We need a small air-driven parallel gripper with a long stroke for our customers' assembly machines. They run the machines themselves and pay for every repair, so a fitter with hand tools should be able to replace what wears instead of binning the gripper. Plan on 3,000 a year and about 80 euros each to make. We're an ordinary automation-component firm: machining, presswork, grinding and assembly in house, with regular suppliers for castings, profiles, mouldings, sintered parts, heat treatment, plating and springs.

Each jaw has to travel 9 mm, both together so the part ends up centred, and grip with 35 N at 0.5 MPa, measured 20 mm out from the jaw's root. Parts weigh up to 0.3 kg. Supply is 0.25 to 0.7 MPa through one hose, and it must still close fully at the low end. With the air off it opens by itself; a dropped part is acceptable. Two cycles a second, 10 million cycles before it needs work, and jaws that come back within 0.02 mm. It works indoors, clean and dry. It rides on a light arm, so stay under 350 g and inside 105 mm long, 70 wide and 32 thick, without fingers and hose fitting.

It has to drop onto existing brackets. Broad faces: two M5, 30 mm apart, 42.3 from the rear, and M4 screws must also pass through. One narrow side: two M5, 18.6 apart, 36 from the rear. Rear: a 21 mm spigot 2.5 tall, two opposite M5 on a 32 mm circle turned 30 degrees from the wide axis, and a 4 mm pin 16.5 and 10 mm off centre. Air ports are M5, on the other narrow side. Customers' fingers bolt to each jaw with two M4, 9 mm apart, the first 5 mm from the tip. They slide in their own 4 mm round magnetic switches.

# The design

**How much cylinder 35 N needs**

The grip is asked for at 0.5 MPa, but the low pressure and the opening without air shape the cylinder just as much. One hose and jaws that open by themselves mean a single-acting piston with a spring, and the spring takes its share of every closing stroke.

I put the air on the rod side, so it pulls the piston rearwards and closes the jaws. With a 20 mm bore and a 7.95 mm rod the area is π/4 × (20² − 7.95²) = 265 mm². That gives 66 N at 0.25 MPa, 132 N at 0.5 and 185 N at 0.7. A 16 mm bore gives 76 N at 0.5 MPa, about 35 N a jaw after lever losses, with nothing left for spring and seals. A 25 mm bore works but adds weight and air that nobody asked for.

I estimate 12 N for the seals to break away, 6 N once they run, and 2.5 N for the jaw guide. The spring is weakest with the jaws open, so I want about twice that friction there. Stainless wire of 1.3 mm, 13 mm outside, nine active coils: 70,000 × 1.3⁴ / (8 × 11.7³ × 9) = 1.73 N/mm. From 46 mm free to 28.5 mm fitted it gives 30 N, and at 18.5 mm, jaws closed, about 48 N. At 0.25 MPa that leaves 66 − 48 − 6 − 2.5 = about 10 N at the end of closing.

**Turning one stroke into two**

A wedge in the piston rod would move both jaws with few pieces. For 9 mm of jaw from 10 mm of piston its flanks stand at about 42 degrees and slide under full load. At a friction of 0.1 it passes about 82 %, which leaves (132 − 48 − 6 − 2.5) / 1.8 × 0.82 = 34 N a jaw at the end of closing, just short of the grip. Its slanted flanks also wear into play, and they have to be ground in a hardened piece that isn't cheap to replace.

I choose two bell-crank levers. They pivot 14 mm either side of the middle and share one 3 mm needle roller in the rod, so neither jaw can move without the other. The outer arm is 13.4 mm long and ends in a ball in the jaw. Each lever swings 19.7 degrees to either side of its middle. The ratio of jaw to piston travel is 0.96 at mid-stroke and 0.80 at the ends. The weakest grip comes just past the middle: (132 − 41 − 6 − 2.5) / (2 × 0.95) × 0.88 = 38 N a jaw, taking 88 % for the levers. The strongest is at the open end at 0.7 MPa: (185 − 30 − 6 − 2.5) / (2 × 0.80) = 92 N before lever losses, 81 N after. I design for 90 N.

Each fork is 1.9 mm thick and offset, so two identical levers lap over each other in the rod's 4.2 mm slot. Half of 185 N, 2.1 mm from the fork's root, bends a prong with about 93 × 2.1 / 0.86 = 227 MPa, which hardened 420 stainless carries for 10 million cycles too, as it yields at about 1,200 MPa and its fatigue limit is roughly a third of that. With ball, neck, eye and stepped fork, a lever needs many setups if milled. At 6,000 a year I have it metal injection moulded, then hardened and ground where it runs. It turns on a hardened 4 mm shaft, held by an M5 set screw.

**Guiding a tall jaw in a short rail**

The grip acts 25 mm above the ball, and that moment is the hard case. In a plain slide with a 21.5 mm foot each end would carry about 1.7 times the grip. Two such contacts at a friction of 0.1 lose a third of it. Rolling is needed.

I use crossed rollers of 2.5 mm, six in each of four rows, with the outer ones 15.5 mm apart. At 90 N a roller carries 90 × 25 / 15.5 / 2 / cos 45° = 103 N. On 1.65 mm of contact that is 0.418 × √(103 × 205,000 / (1.65 × 1.25)) = about 1,340 MPa. Balls of that size between flat flanks would see over 5,000 MPa and dent the raceway. For rollers, bearing steel's limit at rest is 4,000 MPa (ISO 76); what the softer 420 bears, and what the preload adds, has to be worked out before release.

The cages run half as far as the jaws, 4.5 mm, so the foot must cover 15.5 + 4.5 = 20 mm; it is 21.5. Two feet, two strokes and 0.6 mm between the closed feet need 61.6 mm, hence a 62 mm rail. Rail and jaws are 420 stainless, milled, hardened and ground. 440C would be harder and last longer, but costs more; this is a price decision. Preload comes from rollers sorted in 1 µm steps, 2 µm on each, so there is no adjusting strip or screw. Stamped stoppers in the rail's ends keep the nylon cages in.

**A body that is cylinder, bearing and bracket**

The switches want long undercut grooves. An extruded 6063 profile brings them with it, where a milled block would need a T-cutter six times. At 3,000 bodies of 64 mm the die is worth its price. The body is 42 × 27.5 mm and hard anodised. Bore and rod guide keep the coat and are polished, so the rod runs directly in the body and no bush is bought. The thinnest wall, 0.6 mm, lies between the circlip's groove and the switch grooves, outside the pressure. Between cylinder and switch groove 1.6 mm remains: 0.7 × 10 / 1.6 = 4.4 MPa.

The turned aluminium piston is 19.7 mm across. The rod holds it 0.15 mm clear of the bore when centred, so only its nitrile lip seal is meant to touch. It carries a ring magnet for the switches. A urethane bumper on its face ends the opening stroke on six nubs. A flat face would leave the air only the ring outside 17 mm: 87 mm² × 0.25 MPa = 22 N against a 30 N spring, and the gripper wouldn't start. A second bumper, on the rear cap, ends the closing stroke. The spring chamber breathes through a filtered M5 plug. There are no cables in the gripper; the hose goes to the front M5 port.

**Putting it together and mending it**

The rod seal goes in first. The rod follows from the front, so only its plain tail passes that seal. The piston comes from the rear and is drawn up on the rod with an M4 bolt alone. Glue would seal the rod in its socket too, but then each worn seal would cost a new piston and rod set. A 1 mm steel washer with a rubber lip seals under the bolt's head instead, and leaves the bolt 5 mm of thread in the rod. Levers, shafts and set screws follow. The guide is built aside with its jaws, rollers, cages and stoppers, then set on two dowels and held by four M2.5 bolts that stay reachable beside the jaws. Spring, cap and circlip close the rear.

A fitter can therefore change the guide as a unit, knock the lever shafts out through 2 mm holes, and reach spring, cap seal and rear bumper from behind. With levers and spring out, a blade in the rod's slot holds it while the M4 bolt is undone. The piston then comes out to the rear and the rod to the front, and both lip seals can be changed.

**Against the brief**

- Travel: 2 × 13.4 × sin 19.7° = 9.0 mm a jaw, centred, but with nothing to spare for the levers' play and the bumpers' tolerance. Not surely met: the piston's stroke has to grow until 9 mm remain at worst.
- Grip: 38 N by calculation at the weakest point against 35 N. To be tested, since the 3 N to spare rest on estimated friction.
- 0.3 kg: two jaws at 35 N and a friction of 0.15 hold 10.5 N against a weight of 2.9 N. Met at 0.5 MPa, as long as the arm accelerates upwards at no more than about 25 m/s²; at 0.25 MPa the grip is too weak for it from mid-stroke to closed. Only a larger bore would surely cure that, so I ask the buyer: can the heaviest parts be kept to 0.35 MPa and up, where the closed jaws hold (93 − 48 − 6 − 2.5) / 1.6 × 0.88 × 2 × 0.15 = 6 N, and the arm then kept to 6 / 0.3 − 9.8 = about 10 m/s² upwards?
- 0.25 to 0.7 MPa: closes with about 10 N to spare at the bottom. It moves there but hardly grips. To be tested.
- Opens without air: 30 N of spring against about 15 N of estimated friction. To be tested.
- Two cycles a second: 20 mm of piston travel at 200 mm/s takes 0.1 s of each 0.5 s. To be tested with the customer's valve.
- 10 million cycles and 0.02 mm: to be tested. Fork, pivot and ball each have 0.03 mm of play, so the jaws repeat only while the load takes it up the same way. The softer 420 raceways are the risk, and must become 440C if they wear too soon, and the guide has no wiper, so it depends on the clean, dry place.
- Size: 95 × 62 × 27.5 mm, vent plug included, against 105 × 70 × 32. Met.
- Mass: about 300 g, estimated from volumes, against 350. Met.
- Brackets, fingers, ports and switches: M5 30 mm apart at 42.3, with 4.2 mm cores that pass M4; 18.6 apart at 36; on a 32 mm circle at 30 degrees; pin at 16.5 and 10; recess 21.04 mm wide and 3 deep; M5 ports; M4 at 5 and 14 mm from the tip; 4.1 mm switch grooves. Met. The cap seal's lead-in takes the first 1.2 mm of the rear recess, so a 2.5 mm spigot is centred over only 1.3 mm.
- Repair with hand tools: partly missed. A new piston or rod seal means taking the front apart, but piston and rod are used again, with a new sealing washer under the M4 bolt; that it stays tight has to be tested. A worn rod guide means a new body, which is the price of leaving out the bush. It needs one after all, which a fitter can change with hand tools; length and fit have to be worked out, since the levers' slot leaves only 4 mm of full round bore in front of the rod seal.
- 80 euros: not costed, which has to be done with suppliers' prices before release. The extruded profile, 420 steel, identical levers and cages, and graded rollers without an adjuster all serve it; the bush takes a little of that back.

The model that follows still has the bare guide and the 10 mm piston stroke. Both must be changed before it is released, and the buyer must have answered on the pressure, because a larger bore would mean a new profile.

design.py (build123d, millimetres) builds the pieces and their assembly, and ends with product, the parts list, where each made piece names the folder of its shop programs. Its other words: bodies: what moves as one, the first standing still; joins: how the copies of a body hold; joints: a tree, each at 0 in the pose drawn; flexible: thin and springy; stops: copies that meet at the end of a range; loops: pins that close a linkage; couples: gears, screws, belts and cables; springs: their two ends; order: each copy with the way it comes from, and how far; show: about six seconds of the product at work; along: threaded on before the wire is fixed; planet: wheels on a carrier; yearly: how many are made in a year; spec: the ratings, loads, sizes and flows of such a product; drives: what moves each axis; tools: tool points with their payload. Part 1 of 2:

FILE: design.py
"""Parallel air gripper: 20 mm bore, long stroke, crossed-roller guide, single-acting and normally open.

The gripper's own frame: Z along the piston toward the jaws, X along the rail, Y through the thickness,
origin in the middle of the rear face. The set screws are on -Y, the ports on +X.
"""
from math import atan, cos, degrees, pi, radians, sin, sqrt, tan

from build123d import *


# Threads and lead-ins
PITCH = {2: 0.4, 2.5: 0.45, 4: 0.7, 5: 0.8}
TAP_LEAD = 4  # pitches that the tap goes past a screw's tip: its own lead, and the screw's length tolerance
EDGE = 0.3  # broken edges and lead-ins
ROOT_R = 0.5  # inside corners of hardened pieces
MOUTH = 0.15  # chamfer at the mouth of a thread
POINT = 1 / tan(radians(59))  # height of a drill's point over its radius
REAM_STOCK, REAM_ROOM = 0.2, 0.6  # a reamed hole is drilled this much smaller, and this much deeper
SEAL_LEAD = 30  # angle of the lead-ins that a lip seal, a bumper or a roller passes

# Body
BODY_W, BODY_L, BODY_R = 42, 64, 0.6
BODY_T = 27.5
GROOVE_X, GROOVE_MOUTH, GROOVE_LIP = 7.1, 3, 0.3
GROOVE_D, GROOVE_SINK = 4.1, 2.1  # for 4 mm round magnetic switches
SIDE_GROOVE_DEPTH, SIDE_GROOVE_H, SIDE_GROOVE_R = 3, 2.2, 0.9  # for flat 4 mm switches
FACE_HOLE_X, FACE_HOLE_Z, FACE_THREAD = 15, 42.3, 10  # M5 from both faces, the core passes M4
SIDE_HOLE_Y, SIDE_HOLE_Z, SIDE_THREAD = 9.3, 36, 8  # M5 in the side without ports
REAR_PCD, REAR_ANGLE, REAR_THREAD = 32, 30, 10  # M5
REAR_PIN_AT, REAR_PIN_D, REAR_PIN_DEPTH = (-16.5, 10), 4, 4  # for an ISO 2338 pin of the machine
PORT_Y, VENT_Z = 8, 8.5  # M5 x 0.8 air ports
SUPPLY_Z, PORT_THREAD, AIRWAY_D, AIRWAY_END = 36, 8.3, 1.5, 4.5
SLOT_W, SLOT_DEPTH = 5.2, 16  # the levers' slot

# Cylinder
BORE_D, BORE_END, GUIDE_D = 20, 39.5, 8
RECESS_D, RECESS_DEPTH, SEAT_Z = 21.04, 3, 10.5  # centring recess, 21 H9 once hard anodised, which runs on as the cap's seat and past the vent
VENT_RELIEF_D, VENT_RELIEF_W = 21.6, 2.2  # the vent opens in this groove, clear of the piston seal on its way in
RING_T, RING_GROOVE_D, RING_GROOVE_W = 1, 22, 1.1  # DIN 472, 21 x 1
SEAT_LEAD, SEAT_LEAD_D, SEAT_LEAD_R = 20, 21.8, 1  # ISO 3601-2 lead-in, wider than the cap's O-ring and rounded into the seat
SEAT_LEAD_L = (SEAT_LEAD_D - RECESS_D) / 2 / tan(radians(SEAT_LEAD))
SEAT_MOUTHS = (0, RECESS_DEPTH + RING_GROOVE_W)  # the O-ring is squeezed at the rear face, and again past the retaining ring's groove
ROD_GROOVE_D, ROD_GROOVE_Z, ROD_GROOVE_W = 11, 41.5, 2.5
PISTON_SEAL_H, ROD_SEAL_H, LIP_SPREAD = 2.5, 2.1, 0.2  # pneumatic U-cups; each lip stands this far into what it seals on

# Stroke and levers
STROKE, JAW_STROKE, CLOSED_GAP = 10, 9, 16.3
PIVOT_X, PIVOT_Z = 14, BODY_L - 7
SWING = degrees(atan(STROKE / 2 / PIVOT_X))  # to each side of the middle
ARM = JAW_STROKE / 2 / sin(radians(SWING))  # pivot to ball
PIN_Z = PIVOT_Z + STROKE / 2  # the rod's pin, jaws open
BALL_X, BALL_Z = PIVOT_X + JAW_STROKE / 2, PIVOT_Z + ARM * cos(radians(SWING))
PLAY = 0.03  # of ground running fits
LEVER_T, FORK_T, LAP_GAP, LAP_START = 5, 1.9, 0.1, 9.4
FORK_END, FORK_HALF, FORK_ROOT, FORK_RELIEF_D = 16, 3.1, 12.8, 3.3
HEEL, HEEL_R, THROAT, THROAT_R = 4.5, 4, 3.8, 2  # outer and inner corner of the lever
NECK_START, NECK_L, NECK_ROOT_D, NECK_D, BALL_FLAT, PRONG_R = 7.5, 4.4, 4.2, 3.2, 2.2, 1
PIVOT_D, SHAFT_L, SHAFT_LEAD, KNOCK_OUT_D = 4, 19, 0.6, 2
SET_SCREW_L, SET_SCREW_SINK, PIVOT_THREAD = 5, 0.3, 7.6  # M5, lengths
SHAFT_DEPTH = SET_SCREW_SINK + SET_SCREW_L + SHAFT_L

# Bumpers: each snaps into the neck of a hub, whose lip lies sunk in it
NECK_W, HUB_H, HUB_LIP, LIP_ROOM = 1.1, 1.9, 0.3, 0.1
BUMPER_D, BUMPER_BORE, BUMPER_T = 17, 10.5, 2
NUBS, NUB_D, NUB_H, NUB_PCD = 6, 2, 0.5, 13.6  # the air gets between them, and so at the whole piston from the start
REAR_BUMPER_D, REAR_BUMPER_BORE, REAR_BUMPER_T = 18.6, 15, 2.5

# Piston, measured from its rear face. The rod holds it clear of the bore, which only its seal touches
PISTON_D, PISTON_L = 19.7, 13.5
SEAL_GROOVE_D, SEAL_GROOVE_Z, SEAL_GROOVE_W = 15, 6.2, 3
MAGNET_D, MAGNET_BORE, MAGNET_T = 18, 15, 2.5  # 4 mT in the side grooves, 19 mT in those of the broad faces
MAGNET_PLAY, MAGNET_SINK = 0.2, 0.1  # it is glued to its shoulder, clear of the seat, and the bumper's rim shuts it in
MAGNET_Z = PISTON_L - MAGNET_SINK - MAGNET_T
POCKET_D, PISTON_POCKET, PISTON_FLOOR = 13.4, 10.5, 2
PISTON_BOLT_L, PISTON_HOLE_D = 8, 4.3  # M4
BOLT_SEAL_D, BOLT_SEAL_BORE, BOLT_SEAL_T = 7.2, 4.1, 1  # under the bolt's head: it shuts the only way for air past the rod's socket
PISTON_Z = BORE_END - NUB_H - BUMPER_T - PISTON_L  # jaws open

# Rod, measured from its tail. It goes in from the front, so only its plain tail passes the seal
ROD_D, ROD_LEAD, ROD_NOSE, ROD_SLOT_DEPTH = 7.95, 0.45, 3.2, 9
ROD_SLOT_W = 2 * (FORK_T + 2 * LAP_GAP)
ROD_THREAD = PISTON_BOLT_L - BOLT_SEAL_T - PISTON_FLOOR + TAP_LEAD * PITCH[4]
NEEDLE_D, NEEDLE_L = 3, 7.8
NEEDLE_PLAY, NEEDLE_PRESS = 0.01, 0.02  # free in the first cheek and tight in the second, which lies on the anvil: neither bends
ROD_Z = PISTON_Z + PISTON_POCKET + PISTON_FLOOR
NEEDLE_Z = PIN_Z - ROD_Z
ROD_L = NEEDLE_Z + ROD_NOSE

# Cap, measured from its rear face, and spring
CAP_Z = RECESS_DEPTH + RING_T
CAP_D, CAP_FLANGE, CAP_LEAD, CAP_FLOOR = 20.92, 3.5, 0.25, 1.5
CAP_L = PISTON_Z - STROKE - REAR_BUMPER_T - CAP_Z  # the bumper on its skirt ends the closing stroke
CAP_SEAL, CAP_GROOVE_D, CAP_GROOVE_Z, CAP_GROOVE_W = (18.5, 1.5), 18.6, 1, 2
SPRING_D, SPRING_WIRE, SPRING_COILS, SPRING_FREE = 13, 1.3, 9, 46  # 30 N open, 48 N closed
SPRING_Z = CAP_Z + CAP_FLOOR
SPRING_L = PISTON_Z + PISTON_POCKET - SPRING_Z

# Rail, measured from its underside
RAIL_L, RAIL_H, RAIL_EDGE = 62, 9.5, 0.4
CHANNEL_W, RAIL_FLOOR = 11.2, 3.5
RACE_Y, RACE_Z, RELIEF_W = 5.3, 6.1, 0.6  # the rollers' centre line
ROLLER_D, ROLLER_L, ROLLER_EDGE = 2.5, 2.4, 0.2
PRELOAD = 0.002  # on each roller: every guide is gauged, and gets the grade of roller that gives it
RACE_W = ROLLER_D - PRELOAD  # between opposite flanks
RACE_HALF = RACE_W / sqrt(2)  # from the centre line to the root of a 90 degree raceway
RACE_LEAD, RACE_LEAD_R = 0.4, 0.4  # lead-in at each end of each raceway
WINDOW_L, WINDOW_W = 15, 6
ROD_POCKET_L, ROD_POCKET_W, ROD_POCKET_DEPTH = 20, 9, 1.8
END_POCKET_W, END_POCKET_Z, END_POCKET_R, END_POCKET_DEPTH = 23, 1.2, 3, 2  # for a stopper and its screws
RACE_END = RAIL_L / 2 - END_POCKET_DEPTH
BOLT_X, BOLT_Y, BOLT_L = 18.5, 10.4, 12  # M2.5
BOLT_HOLE_D, COUNTERBORE_D, COUNTERBORE_DEPTH, COUNTERBORE_R = 2.9, 5, 2, 0.3  # 1.5 of steel stays to the raceway
BOLT_THREAD = BOLT_L - RAIL_H + COUNTERBORE_DEPTH + TAP_LEAD * PITCH[2.5]
DOWEL_D, DOWEL_L, DOWEL_Y, DOWEL_DEPTH, DOWEL_FIT = 3, 8, 10, 4.5, 0.03  # tight in the body, free in the rail

# Jaw, measured from the middle of its socket and the rail's underside
POST_T, POST_L = 8, 20
JAW_W = 10
FOOT_Z, FOOT_TOP, FOOT_IN, FOOT_OUT = 3.7, 11, -9.2, 12.3
POST_IN = CLOSED_GAP / 2 - (BALL_X - JAW_STROKE)
JAW_TIP = FOOT_TOP + POST_L
FINGER_EDGE, FINGER_PITCH = 5, 9  # two M4 for the user's finger
FINGER_HOLES = (JAW_TIP - FINGER_EDGE, JAW_TIP - FINGER_EDGE - FINGER_PITCH)
SOCKET_D, SOCKET_END, SOCKET_LEAD = 5, 8.3, 0.5  # its lead-in also clears the lever's neck

# Cage, measured from its inner roller. It runs half as far as its jaw, and has room for no more:
# jaws open, it stands at the stopper; jaws closed, at the cage of the other jaw
ROW, ROW_PITCH = 6, 3.1
ROW_L = (ROW - 1) * ROW_PITCH
ROW_X = BALL_X + (FOOT_IN + FOOT_OUT - ROW_L - JAW_STROKE / 2) / 2  # inner roller, jaws open
CAGE_T, CAGE_H, CAGE_CORE, CAGE_R, CAGE_PLAY, CAGE_END_PLAY = 0.4, 5, 1.4, 0.2, 0.06, 0.2
CAGE_IN, CAGE_OUT = JAW_STROKE / 2 + CAGE_END_PLAY - ROW_X, RACE_END - CAGE_END_PLAY - ROW_X

# Stopper, measured from the rail's underside
STOPPER_T, STOPPER_TOP, STOPPER_R = 0.5, 8.8, 0.4
STOPPER_INSET, STOPPER_GAP = 0.6, 0.35  # to the pocket's walls, and to the jaw's foot, which runs through it
STOPPER_HOLE, STOPPER_SCREW_Y, STOPPER_SCREW_Z, STOPPER_SCREW_L = 2.3, 8.5, 4, 3  # M2
STOPPER_THREAD = STOPPER_SCREW_L - STOPPER_T + TAP_LEAD * PITCH[2]

# Vent plug, measured from its seat
PLUG_AF, PLUG_H, PLUG_COLLAR, PLUG_COLLAR_D, PLUG_TURN = 7, 2.8, 0.4, 6.6, 15
PLUG_SHANK, PLUG_TIP, PLUG_BORE = 5, 0.5, 2.5  # M5 x 0.8
FILTER_D, FILTER_T, FILTER_SINK = 4.5, 1.5, 0.2

UP = (Align.CENTER, Align.CENTER, Align.MIN)
DOWN = (Align.CENTER, Align.CENTER, Align.MAX)


def core_d(size):
    """The tap drill of a metric thread."""
    return round(size - PITCH[size], 2)


def core_depth(size, thread):
    """How deep the tap drill goes for a blind thread."""
    return thread + 1.5 * PITCH[size] + 0.1


def turned(*outline):
    """A half section (radius, z), to be revolved about Z."""
    with BuildSketch(Plane.XZ) as section:
        Polygon(*outline, align=None)
    return section.sketch


def ring_groove(d, z, width):
    """Section of a groove of floor diameter d in an outer face, to be revolved about Z."""
    return turned((d / 2, z), (d, z), (d, z + width), (d / 2, z + width))


def seat_lead_in(z):
    """Section of a lead-in that begins at z and is rounded into the cap's seat, to be revolved about Z."""
    corner = z + SEAT_LEAD_L
    with BuildSketch(Plane.XZ) as section:
        Polygon((0, z), (SEAT_LEAD_D / 2, z), (RECESS_D / 2, corner), (RECESS_D / 2, corner + SEAT_LEAD_R), (0, corner + SEAT_LEAD_R), align=None)
        fillet(section.vertices().group_by(Axis.Y)[1], SEAT_LEAD_R)
    return section.sketch


def slot_section(width, top, depth):
    """Section of a slot along X, with a lead-in on each flank."""
    flank = [(width / 2 + EDGE, top), (width / 2, top - EDGE), (width / 2, top - depth)]
    with BuildSketch(Plane.YZ) as section:
        Polygon(*flank, *[(-y, z) for y, z in reversed(flank)], align=None)
    return section.sketch


def hub_outline(neck_d, z):
    """Corners (radius, z) of the hub for a bumper, from its top to its foot at z, without the neck."""
    lip = neck_d / 2 + HUB_LIP
    return [(lip - HUB_LIP, z + HUB_H), (lip, z + HUB_H - HUB_LIP / tan(radians(SEAL_LEAD))), (lip, z)]


def blind_hole(d, depth):
    """Cuts a drilled hole that ends in the drill's point, at each current location."""
    Cylinder(d / 2, depth, align=DOWN, mode=Mode.SUBTRACT)
    with Locations((0, 0, -depth)):
        Cone(0, d / 2, POINT * d / 2, align=DOWN, mode=Mode.SUBTRACT)


def lead_in(d, width):
    """Cuts a 45 degree chamfer into the mouth of a hole, at each current location."""
    Cone(d / 2, d / 2 + width, width, align=DOWN, mode=Mode.SUBTRACT)


def tapped_hole(size, thread, mouth=MOUTH):
    """Cuts a blind thread with its core hole, at each current location."""
    blind_hole(core_d(size), core_depth(size, thread))
    Cylinder(size / 2, thread, align=DOWN, mode=Mode.SUBTRACT)
    if mouth:
        lead_in(size, mouth)


def dowel_hole(d, depth):
    """Cuts a blind reamed hole with its pilot, at each current location."""
    blind_hole(round(d - REAM_STOCK, 1), depth + REAM_ROOM)
    Cylinder(d / 2, depth, align=DOWN, mode=Mode.SUBTRACT)
    lead_in(d, EDGE)


def mouths(normal, *points):
    """Places for holes on a face with this outward normal."""
    return [Location(Plane(point, z_dir=normal)) for point in points]


FACE_HOLES = [(side * FACE_HOLE_X, -BODY_T / 2, FACE_HOLE_Z) for side in (1, -1)]
BACK_HOLES = [(x, -y, z) for x, y, z in FACE_HOLES]
PIVOTS = [(side * PIVOT_X, -BODY_T / 2, PIVOT_Z) for side in (1, -1)]
SIDE_HOLES = [(-BODY_W / 2, side * SIDE_HOLE_Y, SIDE_HOLE_Z) for side in (1, -1)]
REAR_HOLES = [(side * REAR_PCD / 2 * cos(radians(REAR_ANGLE)), side * REAR_PCD / 2 * sin(radians(REAR_ANGLE)), 0) for side in (1, -1)]
VENT_PORT, SUPPLY_PORT = (BODY_W / 2, -PORT_Y, VENT_Z), (BODY_W / 2, PORT_Y, SUPPLY_Z)
BOLTS = [(BOLT_X, BOLT_Y), (-BOLT_X, BOLT_Y), (-BOLT_X, -BOLT_Y), (BOLT_X, -BOLT_Y)]
DOWELS = [(0, DOWEL_Y), (0, -DOWEL_Y)]
STOPPER_SCREWS = [(STOPPER_SCREW_Y, STOPPER_SCREW_Z), (-STOPPER_SCREW_Y, STOPPER_SCREW_Z)]
RAIL_ENDS = [Plane((side * RACE_END, 0, 0), x_dir=(0, side, 0), z_dir=(side, 0, 0)) for side in (1, -1)]
FOOT_ENDS = [Plane((x, 0, 0), x_dir=(0, side, 0), z_dir=(side, 0, 0)) for x, side in ((FOOT_OUT, 1), (FOOT_IN, -1))]


def body_profile():
    """The extruded section: two switch grooves on each broad face, one on each narrow side."""
    broad = [Location((x, side * BODY_T / 2), 90 * side) for x in (GROOVE_X, -GROOVE_X) for side in (1, -1)]
    narrow = [Location((BODY_W / 2, 0), 0), Location((-BODY_W / 2, 0), 180)]
    with BuildSketch() as profile:
        RectangleRounded(BODY_W, BODY_T, BODY_R)
        with Locations(*broad, *narrow):
            Rectangle(2 * GROOVE_SINK, GROOVE_MOUTH, mode=Mode.SUBTRACT)
        with Locations(*broad), Locations((-GROOVE_SINK, 0)):
            Circle(GROOVE_D / 2, mode=Mode.SUBTRACT)
        with Locations(*narrow), Locations((SIDE_GROOVE_H / 2 - SIDE_GROOVE_DEPTH, 0)):
            RectangleRounded(SIDE_GROOVE_H, GROOVE_D, SIDE_GROOVE_R, mode=Mode.SUBTRACT)
        lips = [v for v in profile.vertices() if any((Vector(v) - p.position).length < GROOVE_MOUTH * 0.6 for p in broad + narrow)]
        fillet(lips, GROOVE_LIP)
    return profile.sketch


def make_body():
    with BuildPart() as body:
        with BuildSketch():
            RectangleRounded(BODY_W, BODY_T, BODY_R)
        extrude(amount=BODY_L)
        chamfer(body.edges().group_by(Axis.Z)[0] + body.edges().group_by(Axis.Z)[-1], EDGE)
        extrude(body_profile(), amount=BODY_L, mode=Mode.INTERSECT)

        # Recess, cap seat, cylinder and rod guide, with the grooves for retaining ring, vent and rod seal
        lead = (RECESS_D - BORE_D) / 2 / tan(radians(SEAL_LEAD))
        revolve(turned((0, 0), (RECESS_D / 2, 0), (RECESS_D / 2, SEAT_Z), (BORE_D / 2, SEAT_Z + lead),
                       (BORE_D / 2, BORE_END), (GUIDE_D / 2 + EDGE, BORE_END), (GUIDE_D / 2, BORE_END + EDGE),
                       (GUIDE_D / 2, BODY_L), (0, BODY_L)), Axis.Z, mode=Mode.SUBTRACT)
        with Locations((0, 0, RECESS_DEPTH)):
            Cylinder(RING_GROOVE_D / 2, RING_GROOVE_W, align=UP, mode=Mode.SUBTRACT)
        with Locations((0, 0, VENT_Z)):
            Cylinder(VENT_RELIEF_D / 2, VENT_RELIEF_W, mode=Mode.SUBTRACT)
        with Locations((0, 0, ROD_GROOVE_Z)):
            Cylinder(ROD_GROOVE_D / 2, ROD_GROOVE_W, align=UP, mode=Mode.SUBTRACT)

        # Lead-ins for the cap's O-ring
        for z in SEAT_MOUTHS:
            revolve(seat_lead_in(z), Axis.Z, mode=Mode.SUBTRACT)

        # Front: the levers' slot, the rod's lead-in, and threads and dowel holes for the rail
        extrude(slot_section(SLOT_W, BODY_L, SLOT_DEPTH), amount=BODY_W, both=True, mode=Mode.SUBTRACT)
        with Locations((0, 0, BODY_L)):
            lead_in(GUIDE_D, EDGE)
            with Locations(*BOLTS):
                tapped_hole(2.5, BOLT_THREAD)
            with Locations(*DOWELS):
                dowel_hole(DOWEL_D - DOWEL_FIT, DOWEL_DEPTH)

        # Pivots: thread for the set screw, seat for the shaft, and a hole to knock it out
        with Locations(*mouths((0, -1, 0), *PIVOTS)):
            tapped_hole(5, PIVOT_THREAD, mouth=0)
            Cylinder(PIVOT_D / 2, SHAFT_DEPTH, align=DOWN, mode=Mode.SUBTRACT)
            Cylinder(KNOCK_OUT_D / 2, BODY_T, align=DOWN, mode=Mode.SUBTRACT)

        # Three ways of mounting: by a broad face, a narrow side or the rear
        with Locations(*mouths((0, -1, 0), *FACE_HOLES), *mouths((0, 1, 0), *BACK_HOLES)):
            Cylinder(core_d(5) / 2, BODY_T, align=DOWN, mode=Mode.SUBTRACT)
            tapped_hole(5, FACE_THREAD)
        with Locations(*mouths((-1, 0, 0), *SIDE_HOLES)):
            tapped_hole(5, SIDE_THREAD)
        with Locations(*mouths((0, 0, -1), *REAR_HOLES)):
            tapped_hole(5, REAR_THREAD)
        with Locations(*mouths((0, 0, -1), (*REAR_PIN_AT, 0))):
            dowel_hole(REAR_PIN_D, REAR_PIN_DEPTH)

        # Ports: supply to the rod side, vent to the spring side
        with Locations(*mouths((1, 0, 0), SUPPLY_PORT, VENT_PORT)):
            tapped_hole(5, PORT_THREAD)
            blind_hole(AIRWAY_D, BODY_W / 2 - AIRWAY_END)
    return body.part


def raceways(way):
    """Section of both 90 degree raceways with their grinding reliefs; way 1 points outward (rail), -1 inward (jaw)."""
    with BuildSketch(Plane.YZ) as section:
        for side in (1, -1):
            with Locations((side * RACE_Y, RACE_Z)):
                Rectangle(RACE_W, RACE_W, rotation=45)
                with Locations((side * way * RACE_HALF / 2, 0)):
                    Rectangle(RACE_HALF, RELIEF_W)
    return section.sketch


def race_mouth(end, side, depth):
    """Section of a raceway's lead-in, at a depth under an end face."""
    wider = (RACE_LEAD - depth) * tan(radians(SEAL_LEAD))
    with BuildSketch(end.offset(-depth)) as section:
        with Locations((side * RACE_Y, RACE_Z)):
            RectangleRounded(RACE_W + 2 * wider, RACE_W + 2 * wider, RACE_LEAD_R + wider, rotation=45)
    return section.sketch


def race_lead_ins(ends):
    """Cuts the lead-ins of both raceways into each end face."""
    for end in ends:
        for side in (1, -1):
            loft([race_mouth(end, side, 0), race_mouth(end, side, RACE_LEAD)], mode=Mode.SUBTRACT)


def make_rail():
    with BuildPart() as rail:
        Box(RAIL_L, BODY_T, RAIL_H, align=UP)
        chamfer(rail.edges().filter_by(Axis.Z), RAIL_EDGE)
        chamfer(rail.edges().group_by(Axis.Z)[0] + rail.edges().group_by(Axis.Z)[-1], EDGE)
        extrude(slot_section(CHANNEL_W, RAIL_H, RAIL_H - RAIL_FLOOR), amount=RAIL_L, both=True, mode=Mode.SUBTRACT)
        extrude(raceways(1), amount=RAIL_L / 2, both=True, mode=Mode.SUBTRACT)

        # In each end, the stopper's pocket and threads
        for end in RAIL_ENDS:
            with BuildPart(mode=Mode.SUBTRACT) as pocket:
                with BuildSketch(end), Locations((0, END_POCKET_Z)):
                    RectangleRounded(END_POCKET_W, 2 * RAIL_H, END_POCKET_R, align=(Align.CENTER, Align.MIN))
                extrude(amount=END_POCKET_DEPTH)
                fillet(pocket.faces().sort_by(Axis(end.origin, end.z_dir))[0].edges(), ROOT_R)
            with Locations(end), Locations(*STOPPER_SCREWS):
                tapped_hole(2, STOPPER_THREAD)
        race_lead_ins(RAIL_ENDS)

        # Room for the rod's nose and the forks, windows for the levers
        with BuildSketch():
            SlotOverall(ROD_POCKET_L, ROD_POCKET_W)
        extrude(amount=ROD_POCKET_DEPTH, mode=Mode.SUBTRACT)
        fillet(rail.edges(Select.LAST).group_by(Axis.Z)[-1], ROOT_R)
        with BuildSketch():
            with GridLocations(2 * PIVOT_X, 0, 2, 1):
                SlotOverall(WINDOW_L, WINDOW_W)
        extrude(amount=RAIL_FLOOR, mode=Mode.SUBTRACT)
        chamfer([edge for wire in rail.faces().sort_by(Axis.Z)[0].inner_wires() for edge in wire.edges()], EDGE)

        with Locations(*[(x, y, RAIL_H) for x, y in BOLTS]):
            CounterBoreHole(BOLT_HOLE_D / 2, COUNTERBORE_D / 2, COUNTERBORE_DEPTH)
        fillet([seat.outer_wire().edge() for seat in rail.faces().filter_by_position(Axis.Z, RAIL_H - COUNTERBORE_DEPTH, RAIL_H - COUNTERBORE_DEPTH)], COUNTERBORE_R)
        with Locations(*mouths((0, 0, -1), *[(x, y, 0) for x, y in DOWELS])):
            Hole((DOWEL_D + DOWEL_FIT) / 2)
            lead_in(DOWEL_D + DOWEL_FIT, EDGE)
    return rail.part


def make_jaw():
    with BuildPart() as jaw:
        with BuildSketch(Plane.XZ) as side:
            with Locations((FOOT_IN, FOOT_Z)):
                Rectangle(FOOT_OUT - FOOT_IN, FOOT_TOP - FOOT_Z, align=Align.MIN)
            with Locations((POST_IN, FOOT_TOP)):
                Rectangle(POST_T, JAW_TIP - FOOT_TOP, align=Align.MIN)
            fillet(side.vertices().group_by(Axis.Y)[1].sort_by(Axis.X)[1:3], ROOT_R)
        extrude(amount=JAW_W / 2, both=True)
        chamfer(jaw.edges().filter_by(Axis.Z).group_by(Axis.Z)[0], EDGE)
        chamfer(jaw.edges().group_by(Axis.Z)[-1], EDGE)
        with BuildSketch(Plane.XY.offset(FOOT_TOP + ROOT_R)):
            with Locations((POST_IN + POST_T / 2, 0)), GridLocations(POST_T, JAW_W, 2, 2):
                RegularPolygon(EDGE, 4)
        extrude(amount=POST_L, mode=Mode.SUBTRACT)
        extrude(raceways(-1), amount=FOOT_OUT, both=True, mode=Mode.SUBTRACT)
        race_lead_ins(FOOT_ENDS)

        with Locations(*mouths((0, 0, -1), (0, 0, FOOT_Z))):
            blind_hole(SOCKET_D - REAM_STOCK, SOCKET_END - FOOT_Z)
            Cylinder(SOCKET_D / 2, SOCKET_END - FOOT_Z, align=DOWN, mode=Mode.SUBTRACT)
            lead_in(SOCKET_D, SOCKET_LEAD)
        with Locations(*mouths((-1, 0, 0), *[(POST_IN, 0, z) for z in FINGER_HOLES]), *mouths((1, 0, 0), *[(POST_IN + POST_T, 0, z) for z in FINGER_HOLES])):
            Cylinder(4 / 2, POST_T, align=DOWN, mode=Mode.SUBTRACT)
            lead_in(4, MOUTH)
    return jaw.part


def make_cage():
    """A web that runs in the gap between jaw and rail, and a square core whose pockets snap round the rollers.

    Each pocket takes its roller leaning either way, so one cage serves both sides of a jaw.
    """
    with BuildPart() as cage:
        with BuildSketch(Plane.YZ.offset(CAGE_IN)) as section:
            Rectangle(CAGE_T, CAGE_H)
            Rectangle(CAGE_CORE, CAGE_CORE, rotation=45)
            fillet(section.vertices().sort_by_distance((0, 0, 0))[:4], CAGE_R)
        extrude(amount=CAGE_OUT - CAGE_IN)
        for lean in (45, -45):
            with Locations((ROW_L / 2, 0, 0)), GridLocations(ROW_PITCH, 0, ROW, 1):
                Cylinder((ROLLER_D + CAGE_PLAY) / 2, ROLLER_L + CAGE_PLAY, rotation=(lean, 0, 0), mode=Mode.SUBTRACT)
    return cage.part


def stopper_outline():
    """Corners (x, y, radius) of the stopper: a U whose two ears close the rail's raceways."""
    outer, inner = END_POCKET_W / 2 - STOPPER_INSET, JAW_W / 2 + STOPPER_GAP
    right = [(outer, END_POCKET_Z + STOPPER_INSET, END_POCKET_R - STOPPER_INSET), (outer, STOPPER_TOP, STOPPER_R),
             (inner, STOPPER_TOP, STOPPER_R), (inner, FOOT_Z - STOPPER_GAP, STOPPER_R)]
    return right + [(-x, y, radius) for x, y, radius in reversed(right)]


def make_stopper():
    with BuildPart() as stopper:
        with BuildSketch() as plate:
            Polygon(*[(x, y) for x, y, _ in stopper_outline()], align=None)
            for x, y, radius in stopper_outline():
                fillet(plate.vertices().sort_by_distance((x, y, 0))[0], radius)
            with Locations(*STOPPER_SCREWS):
                Circle(STOPPER_HOLE / 2, mode=Mode.SUBTRACT)
        extrude(amount=STOPPER_T)
    return stopper.part


def make_lever(stock=0.0):
    """About its pivot: the fork points to -X, the ball to +Y. stock is left on the faces that are ground."""
    with BuildPart() as lever:
        with BuildSketch() as side:
            Polygon((-FORK_END, -FORK_HALF), (HEEL, -HEEL), (LEVER_T / 2, NECK_START), (-LEVER_T / 2, NECK_START),
                    (-THROAT, THROAT), (-FORK_END, FORK_HALF), align=None)
            fillet(side.vertices().sort_by_distance((HEEL, -HEEL, 0))[0], HEEL_R)
            fillet(side.vertices().sort_by_distance((-THROAT, THROAT, 0))[0], THROAT_R)
            fillet(side.vertices().group_by(Axis.X)[0], PRONG_R)
            Circle(PIVOT_D / 2 - stock, mode=Mode.SUBTRACT)
            with Locations((-FORK_ROOT, 0)):
                Rectangle(FORK_END, NEEDLE_D + PLAY - 2 * stock, align=(Align.MAX, Align.CENTER), mode=Mode.SUBTRACT)
                Circle(FORK_RELIEF_D / 2, mode=Mode.SUBTRACT)
            chamfer(side.vertices().sort_by_distance((-FORK_END, 0, 0))[:2], EDGE)
        extrude(amount=LEVER_T / 2 + stock, both=True)
        with Locations(*mouths((0, 0, 1), (0, 0, LEVER_T / 2 + stock)), *mouths((0, 0, -1), (0, 0, -LEVER_T / 2 - stock))):
            lead_in(PIVOT_D - 2 * stock, EDGE + 2 * stock)

        # The fork gives way to the other lever on one side, and to the rod's cheek on the other
        with Locations((-LAP_START, 0, -LAP_GAP), (-LAP_START, 0, -LAP_GAP - FORK_T - LEVER_T)):
            Box(FORK_END, 2 * HEEL, LEVER_T, align=(Align.MAX, Align.CENTER, Align.MIN), mode=Mode.SUBTRACT)

        with Locations(Plane((0, NECK_START, 0), x_dir=(1, 0, 0), z_dir=(0, 1, 0))):
            Cone(NECK_ROOT_D / 2, NECK_D / 2, NECK_L, align=UP)
        with Locations(Plane((0, ARM, 0), x_dir=(1, 0, 0), z_dir=(0, 1, 0))):
            Sphere((SOCKET_D - PLAY) / 2 + stock)
        split(bisect_by=Plane.XZ.offset(-ARM - BALL_FLAT))
    return lever.part


def make_lever_shaft():
    radius = (PIVOT_D - PLAY) / 2
    with BuildPart() as shaft:
        revolve(turned((0, 0), (radius - EDGE, 0), (radius, SHAFT_LEAD), (radius, SHAFT_L - SHAFT_LEAD), (radius - EDGE, SHAFT_L), (0, SHAFT_L)), Axis.Z)
    return shaft.part


def piston_outline():
    """Corners (radius, z) of the piston, from its hub to the rear face, without the grooves."""
    seat = (MAGNET_BORE - MAGNET_PLAY) / 2
    return [*hub_outline(BUMPER_BORE, PISTON_L), (seat - EDGE, PISTON_L), (seat, PISTON_L - EDGE), (seat, MAGNET_Z),
            (PISTON_D / 2 - EDGE, MAGNET_Z), (PISTON_D / 2, MAGNET_Z - EDGE), (PISTON_D / 2, EDGE), (PISTON_D / 2 - EDGE, 0)]


def make_piston():
    top = PISTON_L + HUB_H
    with BuildPart() as piston:
        revolve(turned((0, top), *piston_outline(), (0, 0)), Axis.Z)
        revolve(ring_groove(SEAL_GROOVE_D, SEAL_GROOVE_Z, SEAL_GROOVE_W), Axis.Z, mode=Mode.SUBTRACT)
        revolve(ring_groove(BUMPER_BORE, PISTON_L, NECK_W), Axis.Z, mode=Mode.SUBTRACT)
        with Locations(*mouths((0, 0, -1), (0, 0, 0))):
            Hole(POCKET_D / 2, PISTON_POCKET)
            lead_in(POCKET_D, EDGE)
        with Locations((0, 0, top)):
            CounterBoreHole(PISTON_HOLE_D / 2, GUIDE_D / 2, top - PISTON_POCKET - PISTON_FLOOR)
            lead_in(GUIDE_D, EDGE)
    return piston.part


def make_rod():
    radius, lead = ROD_D / 2, ROD_LEAD / tan(radians(SEAL_LEAD))
    with BuildPart() as rod:
        revolve(turned((0, 0), (radius - ROD_LEAD, 0), (radius, lead), (radius, ROD_L - lead), (radius - ROD_LEAD, ROD_L), (0, ROD_L)), Axis.Z)
        with Locations(*mouths((0, 0, -1), (0, 0, 0))):
            tapped_hole(4, ROD_THREAD)
        extrude(slot_section(ROD_SLOT_W, ROD_L, ROD_SLOT_DEPTH), amount=ROD_D, both=True, mode=Mode.SUBTRACT)
        with Locations(*mouths((0, -1, 0), (0, -radius, NEEDLE_Z))):
            CounterBoreHole((NEEDLE_D - NEEDLE_PRESS) / 2, (NEEDLE_D + NEEDLE_PLAY) / 2, radius)
            lead_in(NEEDLE_D + NEEDLE_PLAY, EDGE)
    return rod.part


def cap_outline():
    """Corners (radius, z) of the cap, from its hub to the rear face, without the grooves."""
    skirt, shoulder = REAR_BUMPER_D / 2, CAP_FLANGE + CAP_LEAD / tan(radians(SEAL_LEAD))
    return [*hub_outline(REAR_BUMPER_BORE, CAP_L), (skirt - EDGE, CAP_L), (skirt, CAP_L - EDGE), (skirt, shoulder), (CAP_D / 2 - CAP_LEAD, shoulder),
            (CAP_D / 2, CAP_FLANGE), (CAP_D / 2, MOUTH), (CAP_D / 2 - MOUTH, 0)]


def make_cap():
    top = CAP_L + HUB_H
    with BuildPart() as cap:
        revolve(turned((0, top), *cap_outline(), (0, 0)), Axis.Z)
        revolve(ring_groove(CAP_GROOVE_D, CAP_GROOVE_Z, CAP_GROOVE_W), Axis.Z, mode=Mode.SUBTRACT)
        revolve(ring_groove(REAR_BUMPER_BORE, CAP_L, NECK_W), Axis.Z, mode=Mode.SUBTRACT)
        with Locations((0, 0, top)):
            Hole(POCKET_D / 2, top - CAP_FLOOR)
            lead_in(POCKET_D, EDGE)
    return cap.part


def bumper_section(d, bore, thickness):
    """Section of a ring whose bore is stepped for the lip of its hub."""
    step = bore / 2 + HUB_LIP + LIP_ROOM
    return turned((bore / 2, 0), (d / 2, 0), (d / 2, thickness), (step, thickness), (step, NECK_W), (bore / 2, NECK_W))


def make_bumper():
    with BuildPart() as bumper:
        revolve(bumper_section(BUMPER_D, BUMPER_BORE, BUMPER_T), Axis.Z)
        with Locations((0, 0, BUMPER_T)), PolarLocations(NUB_PCD / 2, NUBS):
            Cylinder(NUB_D / 2, NUB_H, align=UP)
    return bumper.part


def make_rear_bumper():
    with BuildPart() as bumper:
        revolve(bumper_section(REAR_BUMPER_D, REAR_BUMPER_BORE, REAR_BUMPER_T), Axis.Z)
    return bumper.part


def make_spring():
    with BuildPart() as spring:
        Cylinder(SPRING_D / 2, SPRING_L, align=UP)
        Cylinder(SPRING_D / 2 - SPRING_WIRE, SPRING_L, align=UP, mode=Mode.SUBTRACT)
    return spring.part


# Bought parts


def make_magnet():
    with BuildPart() as magnet:
        Cylinder(MAGNET_D / 2, MAGNET_T, align=UP)
        Hole(MAGNET_BORE / 2)
    return magnet.part


def make_lip_seal(bore, d, height):
    """A U-cup, drawn free: its heel stands on z = 0, and its lips point to +Z, into the pressure."""
    inner, outer, heel_room = bore / 2, d / 2, 0.1
    lip, edge, root = (outer - inner) / 4, 0.85 * height, 0.45 * height
    with BuildPart() as seal:
        revolve(turned((inner + heel_room, 0), (outer - heel_room, 0), (outer - heel_room, root), (outer + LIP_SPREAD, edge), (outer, height),
                       (outer + LIP_SPREAD - lip, height), (outer - heel_room - lip, root), (inner + heel_room + lip, root),
                       (inner - LIP_SPREAD + lip, height), (inner, height), (inner - LIP_SPREAD, edge), (inner + heel_room, root)), Axis.Z)
    return seal.part


def make_o_ring(bore, cord):
    with BuildPart() as ring:
        Torus((bore + cord) / 2, cord / 2)
    return ring.part


def make_retaining_ring():
    """DIN 472, 21 x 1, as it sits in its groove."""
    back, lug_d, eye_d, lug_angle = 2.4, 4, 2, 24
    with BuildPart() as ring:
        with BuildSketch():
            Circle(RING_GROOVE_D / 2)
            with Locations((0.5, 0)):
                Circle(RING_GROOVE_D / 2 - back + 0.5, mode=Mode.SUBTRACT)
            Polygon((0, 0), (RING_GROOVE_D, -RING_GROOVE_D * tan(radians(lug_angle))), (RING_GROOVE_D, RING_GROOVE_D * tan(radians(lug_angle))),
                    align=None, mode=Mode.SUBTRACT)
            with PolarLocations(RING_GROOVE_D / 2 - lug_d / 2 - 0.1, 2, -lug_angle, 4 * lug_angle):
                Circle(lug_d / 2)
                Circle(eye_d / 2, mode=Mode.SUBTRACT)
        extrude(amount=RING_T)
    return ring.part


def make_roller():
    with BuildPart() as roller:
        Cylinder(ROLLER_D / 2, ROLLER_L)
        chamfer(roller.edges().filter_by(GeomType.CIRCLE), ROLLER_EDGE)
    return roller.part


def make_needle():
    """A needle roller with spherical ends."""
    with BuildPart() as needle:
        Cylinder(NEEDLE_D / 2, NEEDLE_L)
        Sphere(NEEDLE_L / 2, mode=Mode.INTERSECT)
    return needle.part


def make_dowel():
    with BuildPart() as dowel:
        Cylinder(DOWEL_D / 2, DOWEL_L, align=UP)
        chamfer(dowel.edges().filter_by(GeomType.CIRCLE), EDGE)
    return dowel.part


def make_vent_plug():
    """The body of an M5 breather."""
    corner = PLUG_AF / sqrt(3)
    bevel = (corner - PLUG_COLLAR_D / 2) * tan(radians(30))
    with BuildPart() as plug:
        revolve(turned((0, -PLUG_SHANK), (5 / 2 - PLUG_TIP, -PLUG_SHANK), (5 / 2, PLUG_TIP - PLUG_SHANK), (5 / 2, 0), (PLUG_COLLAR_D / 2, 0),
                       (PLUG_COLLAR_D / 2, PLUG_COLLAR), (corner, PLUG_COLLAR + bevel), (corner, PLUG_H - bevel), (PLUG_COLLAR_D / 2, PLUG_H),
                       (0, PLUG_H)), Axis.Z)
        with BuildSketch():
            RegularPolygon(PLUG_AF / 2, 6, major_radius=False)
        extrude(amount=PLUG_SHANK, both=True, mode=Mode.INTERSECT)
        with Locations((0, 0, PLUG_H)):
            CounterBoreHole(PLUG_BORE / 2, FILTER_D / 2, FILTER_SINK + FILTER_T)
    return plug.part


def make_filter():
    with BuildPart() as disc:
        Cylinder(FILTER_D / 2, FILTER_T, align=UP)
    return disc.part


def make_rail_bolt():
    """ISO 14580 M2.5: a low head with a hexalobular socket."""
    head_d, head_h, key_d, lobe_d, key_depth = 4.5, 1.85, 1.75, 0.6, 0.9
    with BuildPart() as bolt:
        Cylinder(head_d / 2, head_h, align=UP)
        Cylinder(2.5 / 2, BOLT_L, align=DOWN)
        rims = bolt.edges().filter_by(GeomType.CIRCLE).sort_by(Axis.Z)
        chamfer([rims[0], rims[-1]], EDGE)
        with BuildSketch(Plane.XY.offset(head_h)):
            Circle(key_d / 2)
            with PolarLocations(key_d / 2, 6):
                Circle(lobe_d / 2)
        extrude(amount=-key_depth, mode=Mode.SUBTRACT)
    return bolt.part


def make_bolt_seal():
    """A steel washer with a rubber lip in its bore, drawn as one ring."""
    with BuildPart() as washer:
        Cylinder(BOLT_SEAL_D / 2, BOLT_SEAL_T, align=UP)
        Hole(BOLT_SEAL_BORE / 2)
    return washer.part


def make_piston_bolt():
    """ISO 4762 M4."""
    head_d, head_h, point, key, key_depth = 7, 4, 0.45, 3, 2.2
    with BuildPart() as bolt:
        Cylinder(head_d / 2, head_h, align=UP)
        Cylinder(4 / 2, PISTON_BOLT_L, align=DOWN)
        rims = bolt.edges().filter_by(GeomType.CIRCLE).sort_by(Axis.Z)
        chamfer([rims[0], rims[-1]], point)
        with BuildSketch(Plane.XY.offset(head_h)):
            RegularPolygon(key / 2, 6, major_radius=False)
        extrude(amount=-key_depth, mode=Mode.SUBTRACT)
    return bolt.part


def make_set_screw():
    """ISO 4026 M5."""
    point, key, key_depth = 0.6, 2.5, 1.95
    with BuildPart() as screw:
        Cylinder(5 / 2, SET_SCREW_L, align=DOWN)
        chamfer(screw.edges().sort_by(Axis.Z)[0], point)
        with BuildSketch():
            RegularPolygon(key / 2, 6, major_radius=False)
        extrude(amount=-key_depth, mode=Mode.SUBTRACT)
    return screw.part


def make_stopper_screw():
    """M2 button head, with a hexagon socket."""
    head_d, head_h, crown_r, point, key, key_depth = 3.5, 1.3, 0.9, 0.24, 1.3, 0.9
    with BuildPart() as screw:
        Cylinder(head_d / 2, head_h, align=UP)
        fillet(screw.edges().sort_by(Axis.Z)[-1], crown_r)
        Cylinder(2 / 2, STOPPER_SCREW_L, align=DOWN)
        chamfer(screw.edges().sort_by(Axis.Z)[0], point)
        with BuildSketch(Plane.XY.offset(head_h)):
            RegularPolygon(key / 2, 6, major_radius=False)
        extrude(amount=-key_depth, mode=Mode.SUBTRACT)
    return screw.part


LYING = Location(Plane((0, 0, BODY_T / 2), x_dir=(0, 1, 0), z_dir=(-1, 0, 0)))
HALVES = [LYING, LYING * Rot(0, 0, 180)]  # the second half of the mechanism is the first, turned about the piston
PISTON_AT = LYING * Pos(0, 0, PISTON_Z)
RAIL_AT = LYING * Pos(0, 0, BODY_L)
JAWS_AT = [half * Pos(BALL_X, 0, BODY_L) for half in HALVES]
STOPPERS_AT = [RAIL_AT * end.location for end in RAIL_ENDS]
CAGES_AT = [half * Pos(ROW_X, side * RACE_Y, BODY_L + RACE_Z) for half in HALVES for side in (1, -1)]
# The inner roller of each row holds the foot down and the outer one bears it up, as a closing grip asks
ROLLERS_AT = [cage * Pos(k * ROW_PITCH, 0, 0) * Rot(45 * side * (-1) ** k, 0, 0) for cage, side in zip(CAGES_AT, (1, -1, 1, -1)) for k in range(ROW)]
PIVOTS_AT = [LYING * place for place in mouths((0, -1, 0), *PIVOTS)]
PLUG_AT = LYING * Plane(VENT_PORT, x_dir=(0, 0, 1), z_dir=(1, 0, 0)).location * Rot(0, 0, -PLUG_TURN)


def at(x, y, z):
    return list((LYING * Pos(x, y, z)).position)


def way(x, y, z):
    return list(Vector(at(x, y, z)) - Vector(at(0, 0, 0)))


def copies(name, *numbers):
    return [f"{name}-{n}" for n in numbers]


def thread(size, male, start, end):
    return {"male": male, "d": size, "pitch": PITCH[size], "from": list(start), "to": list(end)}


FRONT, REAR, FACE, PORT_SIDE = way(0, 0, 1), way(0, 0, -1), way(0, -1, 0), way(1, 0, 0)
SIDES = [(1, 1), (2, -1)]  # number of the jaw, and its side along X
RATED_BAR, MOST_BAR = 5, 7
ROD_SIDE_AREA = pi / 4 * (BORE_D ** 2 - ROD_D ** 2)
RATED_N, PEAK_N = round(ROD_SIDE_AREA * RATED_BAR / 10), round(ROD_SIDE_AREA * MOST_BAR / 10)
ROLL = degrees(1 / ROLLER_D)  # a roller's turn for each mm of its jaw
GRIP_Z = BODY_L + JAW_TIP  # grip force is rated 20 mm out from the jaw's root
BREATHER = f"flat breather vent M5 x 0.8, {PLUG_AF} across flats, nickel-plated brass with a sintered filter"


def cages(n):
    return 2 * n - 1, 2 * n


def rollers(cage):
    return copies("Roller", *range(ROW * (cage - 1) + 1, ROW * cage + 1))


def roller_joint(roller, cage, side):
    """A roller turns in its cage about its own slanted axis."""
    place = ROLLERS_AT[int(roller.split("-")[1]) - 1]
    along, about = Vector(way(-side, 0, 0)), place.z_axis.direction
    to_jaw = Vector(at(0, 0, 0)) - place.position
    to_jaw = Vector(FACE) * to_jaw.dot(Vector(FACE))
    if about.cross(to_jaw).dot(along) < 0:
        about = -about
    return {"name": roller.lower(), "type": "hinge", "on": f"cage {cage}", "moves": roller.lower(), "at": list(place.position), "axis": list(about)}


def guide_steps(n, side):
    """Two loaded cages are laid against a jaw, a little ahead of their place; it rolls them into the rail, and the stopper shuts them in."""
    out, flanks = way(side, 0, 0), list(zip(cages(n), (way(0, side, 0), way(0, -side, 0))))
    return [{"group": f"jaw {n}", "steps": [
                *[{"group": f"row {cage}", "steps": [{"put": [f"Cage-{cage}"]}, {"put": rollers(cage), "from": flank, "travel": 5}]} for cage, flank in flanks],
                {"put": [f"Jaw-{n}"]},
                *[{"put": [f"@row {cage}"], "from": flank, "travel": 5} for cage, flank in flanks]]},
            {"put": [f"@jaw {n}"], "from": out, "travel": 30},
            {"put": [f"Stopper-{n}"], "from": out, "travel": 6},
            {"put": copies("Stopper screw", 2 * n - 1, 2 * n), "from": out, "travel": 8}]

if __name__ == "__main__":
    jaw, lever, shaft, cage, stopper = make_jaw(), make_lever(), make_lever_shaft(), make_cage(), make_stopper()
    roller, dowel, bolt, set_screw, stopper_screw = make_roller(), make_dowel(), make_rail_bolt(), make_set_screw(), make_stopper_screw()
    assembly = Compound(children=[
        LYING * make_body(),  # Body-1
        LYING * Pos(0, 0, ROD_GROOVE_Z + ROD_GROOVE_W) * Rot(180, 0, 0) * make_lip_seal(GUIDE_D, ROD_GROOVE_D, ROD_SEAL_H),  # Rod seal-1
        LYING * Pos(0, 0, ROD_Z) * make_rod(),  # Rod-1
        LYING * Pos(0, 0, PIN_Z) * Rot(90, 0, 0) * make_needle(),  # Rod pin-1
        PISTON_AT * make_piston(),  # Piston-1
        PISTON_AT * Pos(0, 0, SEAL_GROOVE_Z) * make_lip_seal(SEAL_GROOVE_D, BORE_D, PISTON_SEAL_H),  # Piston seal-1
        PISTON_AT * Pos(0, 0, MAGNET_Z) * make_magnet(),  # Magnet-1
        PISTON_AT * Pos(0, 0, PISTON_L) * make_bumper(),  # Bumper-1
        PISTON_AT * Pos(0, 0, PISTON_POCKET - BOLT_SEAL_T) * make_bolt_seal(),  # Bolt seal-1
        PISTON_AT * Pos(0, 0, PISTON_POCKET - BOLT_SEAL_T) * Rot(180, 0, 0) * make_piston_bolt(),  # Piston bolt-1
        LYING * Pos(0, 0, SPRING_Z) * make_spring(),  # Spring-1
        LYING * Pos(0, 0, CAP_Z) * make_cap(),  # Cap-1
        LYING * Pos(0, 0, CAP_Z + CAP_GROOVE_Z + CAP_GROOVE_W / 2) * make_o_ring(*CAP_SEAL),  # Cap seal-1
        LYING * Pos(0, 0, CAP_Z + CAP_L) * make_rear_bumper(),  # Rear bumper-1
        LYING * Pos(0, 0, RECESS_DEPTH) * make_retaining_ring(),  # Retaining ring-1
        *[half * Pos(PIVOT_X, 0, PIVOT_Z) * Rot(0, SWING, 0) * Rot(90, 0, 0) * lever for half in HALVES],  # Lever
        *[place * Pos(0, 0, -SHAFT_DEPTH) * shaft for place in PIVOTS_AT],  # Lever shaft
        *[place * Pos(0, 0, -SET_SCREW_SINK) * set_screw for place in PIVOTS_AT],  # Set screw
        RAIL_AT * make_rail(),  # Rail-1
        *[RAIL_AT * Pos(x, y, -DOWEL_DEPTH) * dowel for x, y in DOWELS],  # Dowel
        *[RAIL_AT * Pos(x, y, RAIL_H - COUNTERBORE_DEPTH) * bolt for x, y in BOLTS],  # Rail bolt
        *[place * jaw for place in JAWS_AT],  # Jaw
        *[place * cage for place in CAGES_AT],  # Cage
        *[place * roller for place in ROLLERS_AT],  # Roller
        *[place * stopper for place in STOPPERS_AT],  # Stopper
        *[place * Pos(x, y, STOPPER_T) * stopper_screw for place in STOPPERS_AT for x, y in STOPPER_SCREWS],  # Stopper screw
        PLUG_AT * make_vent_plug(),  # Vent plug-1
        PLUG_AT * Pos(0, 0, PLUG_H - FILTER_SINK - FILTER_T) * make_filter(),  # Vent filter-1
    ])

# Supply: air at 0.25 to 0.7 MPa from the machine's 3/2 valve into the front M5 port, and through a 1.5 mm drilling to the
# rod side. The spring side breathes through the vent plug. There are no electrics: switches and fitting are the user's.
product = {
    "name": "Parallel air gripper, 20 mm bore, long stroke, normally open",
    "yearly": 3000,
    "pieces": {
        "Body": {"folder": "body", "material": "aluminium 6063-T6", "finish": "#cdc9bd aluminium",
                 "threads": [thread(5, False, VENT_PORT, (BODY_W / 2 - PORT_THREAD, -PORT_Y, VENT_Z))]},
        "Rail": {"folder": "rail", "material": "stainless steel 420", "finish": "#857866 steel"},
        "Jaw": {"folder": "jaw", "material": "stainless steel 420", "finish": "#857866 steel"},
        "Lever": {"folder": "lever", "material": "stainless steel 420", "finish": "steel"},
        "Lever shaft": {"folder": "lever_shaft", "material": "stainless steel 420", "finish": "steel"},
        "Stopper": {"folder": "stopper", "material": "stainless spring steel 301", "finish": "stainless steel"},
        "Cage": {"folder": "cage", "material": "PA6", "finish": "black plastic", "flexible": True},
        "Rod": {"folder": "rod", "material": "stainless steel 420", "finish": "stainless steel"},
        "Piston": {"folder": "piston", "material": "aluminium 6061-T6", "finish": "aluminium"},
        "Cap": {"folder": "cap", "material": "aluminium 6061-T6", "finish": "aluminium"},
        "Bumper": {"folder": "bumper", "material": "TPU", "finish": "#d8b25a plastic"},
        "Rear bumper": {"folder": "rear_bumper", "material": "TPU", "finish": "#d8b25a plastic"},
        "Spring": {"folder": "spring", "material": "stainless steel 304", "finish": "stainless steel"},
        "Vent plug": {"bought": BREATHER, "material": "brass C360", "finish": "nickel", "grams": 1.2, "threads": [thread(5, True, (0, 0, 0), (0, 0, -PLUG_SHANK))]},
        "Vent filter": {"bought": BREATHER, "material": "sintered bronze", "finish": "bronze", "grams": 0.1},
        # Piston and rod seal run in grease: about 6 N of friction together, twice that to break away
        "Piston seal": {"bought": f"low-friction pneumatic U-cup piston seal {BORE_D} x {SEAL_GROOVE_D} x {PISTON_SEAL_H}, NBR 70 Shore A",
                        "material": "rubber NBR", "finish": "black rubber", "grams": 0.35},
        "Rod seal": {"bought": f"low-friction pneumatic U-cup rod seal {GUIDE_D} x {ROD_GROOVE_D} x {ROD_SEAL_H}, NBR 70 Shore A",
                     "material": "rubber NBR", "finish": "black rubber", "grams": 0.1},
        "Cap seal": {"bought": "ORING {}x{}".format(*CAP_SEAL), "material": "rubber NBR"},
        "Magnet": {"bought": f"ring magnet {MAGNET_D} x {MAGNET_BORE} x {MAGNET_T}, NdFeB N35, nickel plated, magnetised along its axis",
                   "material": "sintered steel", "finish": "nickel", "grams": 1.5},
        "Retaining ring": {"bought": "internal circlip DIN 472 21 x 1, nickel plated", "material": "spring steel", "finish": "nickel", "flexible": True, "grams": 1},
        "Rod pin": {"bought": f"needle roller {NEEDLE_D} x {NEEDLE_L}, hardened and ground", "material": "bearing steel 100Cr6", "finish": "steel", "grams": 0.4},
        "Roller": {"bought": f"crossed-roller guide roller {ROLLER_D} x {ROLLER_L}, hardened, lapped and crowned, sorted in grades of 0.001",
                   "material": "bearing steel 100Cr6", "finish": "steel", "grams": 0.09},
        "Dowel": {"bought": f"ISO2338 {DOWEL_D}x{DOWEL_L}"},
        "Rail bolt": {"bought": f"low head hexalobular socket screw ISO 14580 M2.5x{BOLT_L}", "material": "alloy steel 42CrMo4", "finish": "blackened steel", "grams": 0.6,
                      "threads": [thread(2.5, True, (0, 0, 0), (0, 0, -BOLT_L))]},
        "Piston bolt": {"bought": f"ISO4762 M4x{PISTON_BOLT_L}"},
        "Bolt seal": {"bought": f"bonded seal {BOLT_SEAL_BORE} x {BOLT_SEAL_D} x {BOLT_SEAL_T} for M4, stainless steel ring with NBR lip",
                      "material": "stainless steel 304", "finish": "stainless steel", "grams": 0.2},
        "Set screw": {"bought": f"ISO4026 M5x{SET_SCREW_L}", "finish": "blackened steel"},
        "Stopper screw": {"bought": f"button head socket screw M2x{STOPPER_SCREW_L}, A2", "material": "stainless steel 304", "finish": "stainless steel", "grams": 0.12,
                          "threads": [thread(2, True, (0, 0, 0), (0, 0, -STOPPER_SCREW_L))]},
    },
    "bodies": {
        "frame": ["Body-1"],
        "piston": ["Piston-1", "Rod-1", "Piston bolt-1", "Bolt seal-1", "Piston seal-1", "Magnet-1", "Bumper-1", "Rod pin-1"],
        **{f"lever {n}": [f"Lever-{n}"] for n, _ in SIDES},
        **{f"jaw {n}": [f"Jaw-{n}"] for n, _ in SIDES},
        **{f"cage {cage}": [f"Cage-{cage}"] for n, _ in SIDES for cage in cages(n)},
        **{roller.lower(): [roller] for n, _ in SIDES for cage in cages(n) for roller in rollers(cage)},
    },
    "joins": [
        ["Rod pin-1", "Rod-1", "press"], *[[dowel, "Body-1", "press"] for dowel in copies("Dowel", 1, 2)],
        ["Bumper-1", "Piston-1", "snap"], ["Rear bumper-1", "Cap-1", "snap"], ["Retaining ring-1", "Body-1", "snap"],
        # Elastic polyurethane glue, under the flat face only: the warm piston must not stretch the brittle ring
        ["Magnet-1", "Piston-1", "glue"],
        # Medium thread locker, which lets go with the key
        ["Piston bolt-1", "Rod-1", "glue"],
        *[[screw, "Body-1", "glue"] for screw in copies("Rail bolt", 1, 2, 3, 4) + copies("Set screw", 1, 2)],
        *[[screw, "Rail-1", "glue"] for screw in copies("Stopper screw", 1, 2, 3, 4)],
    ],
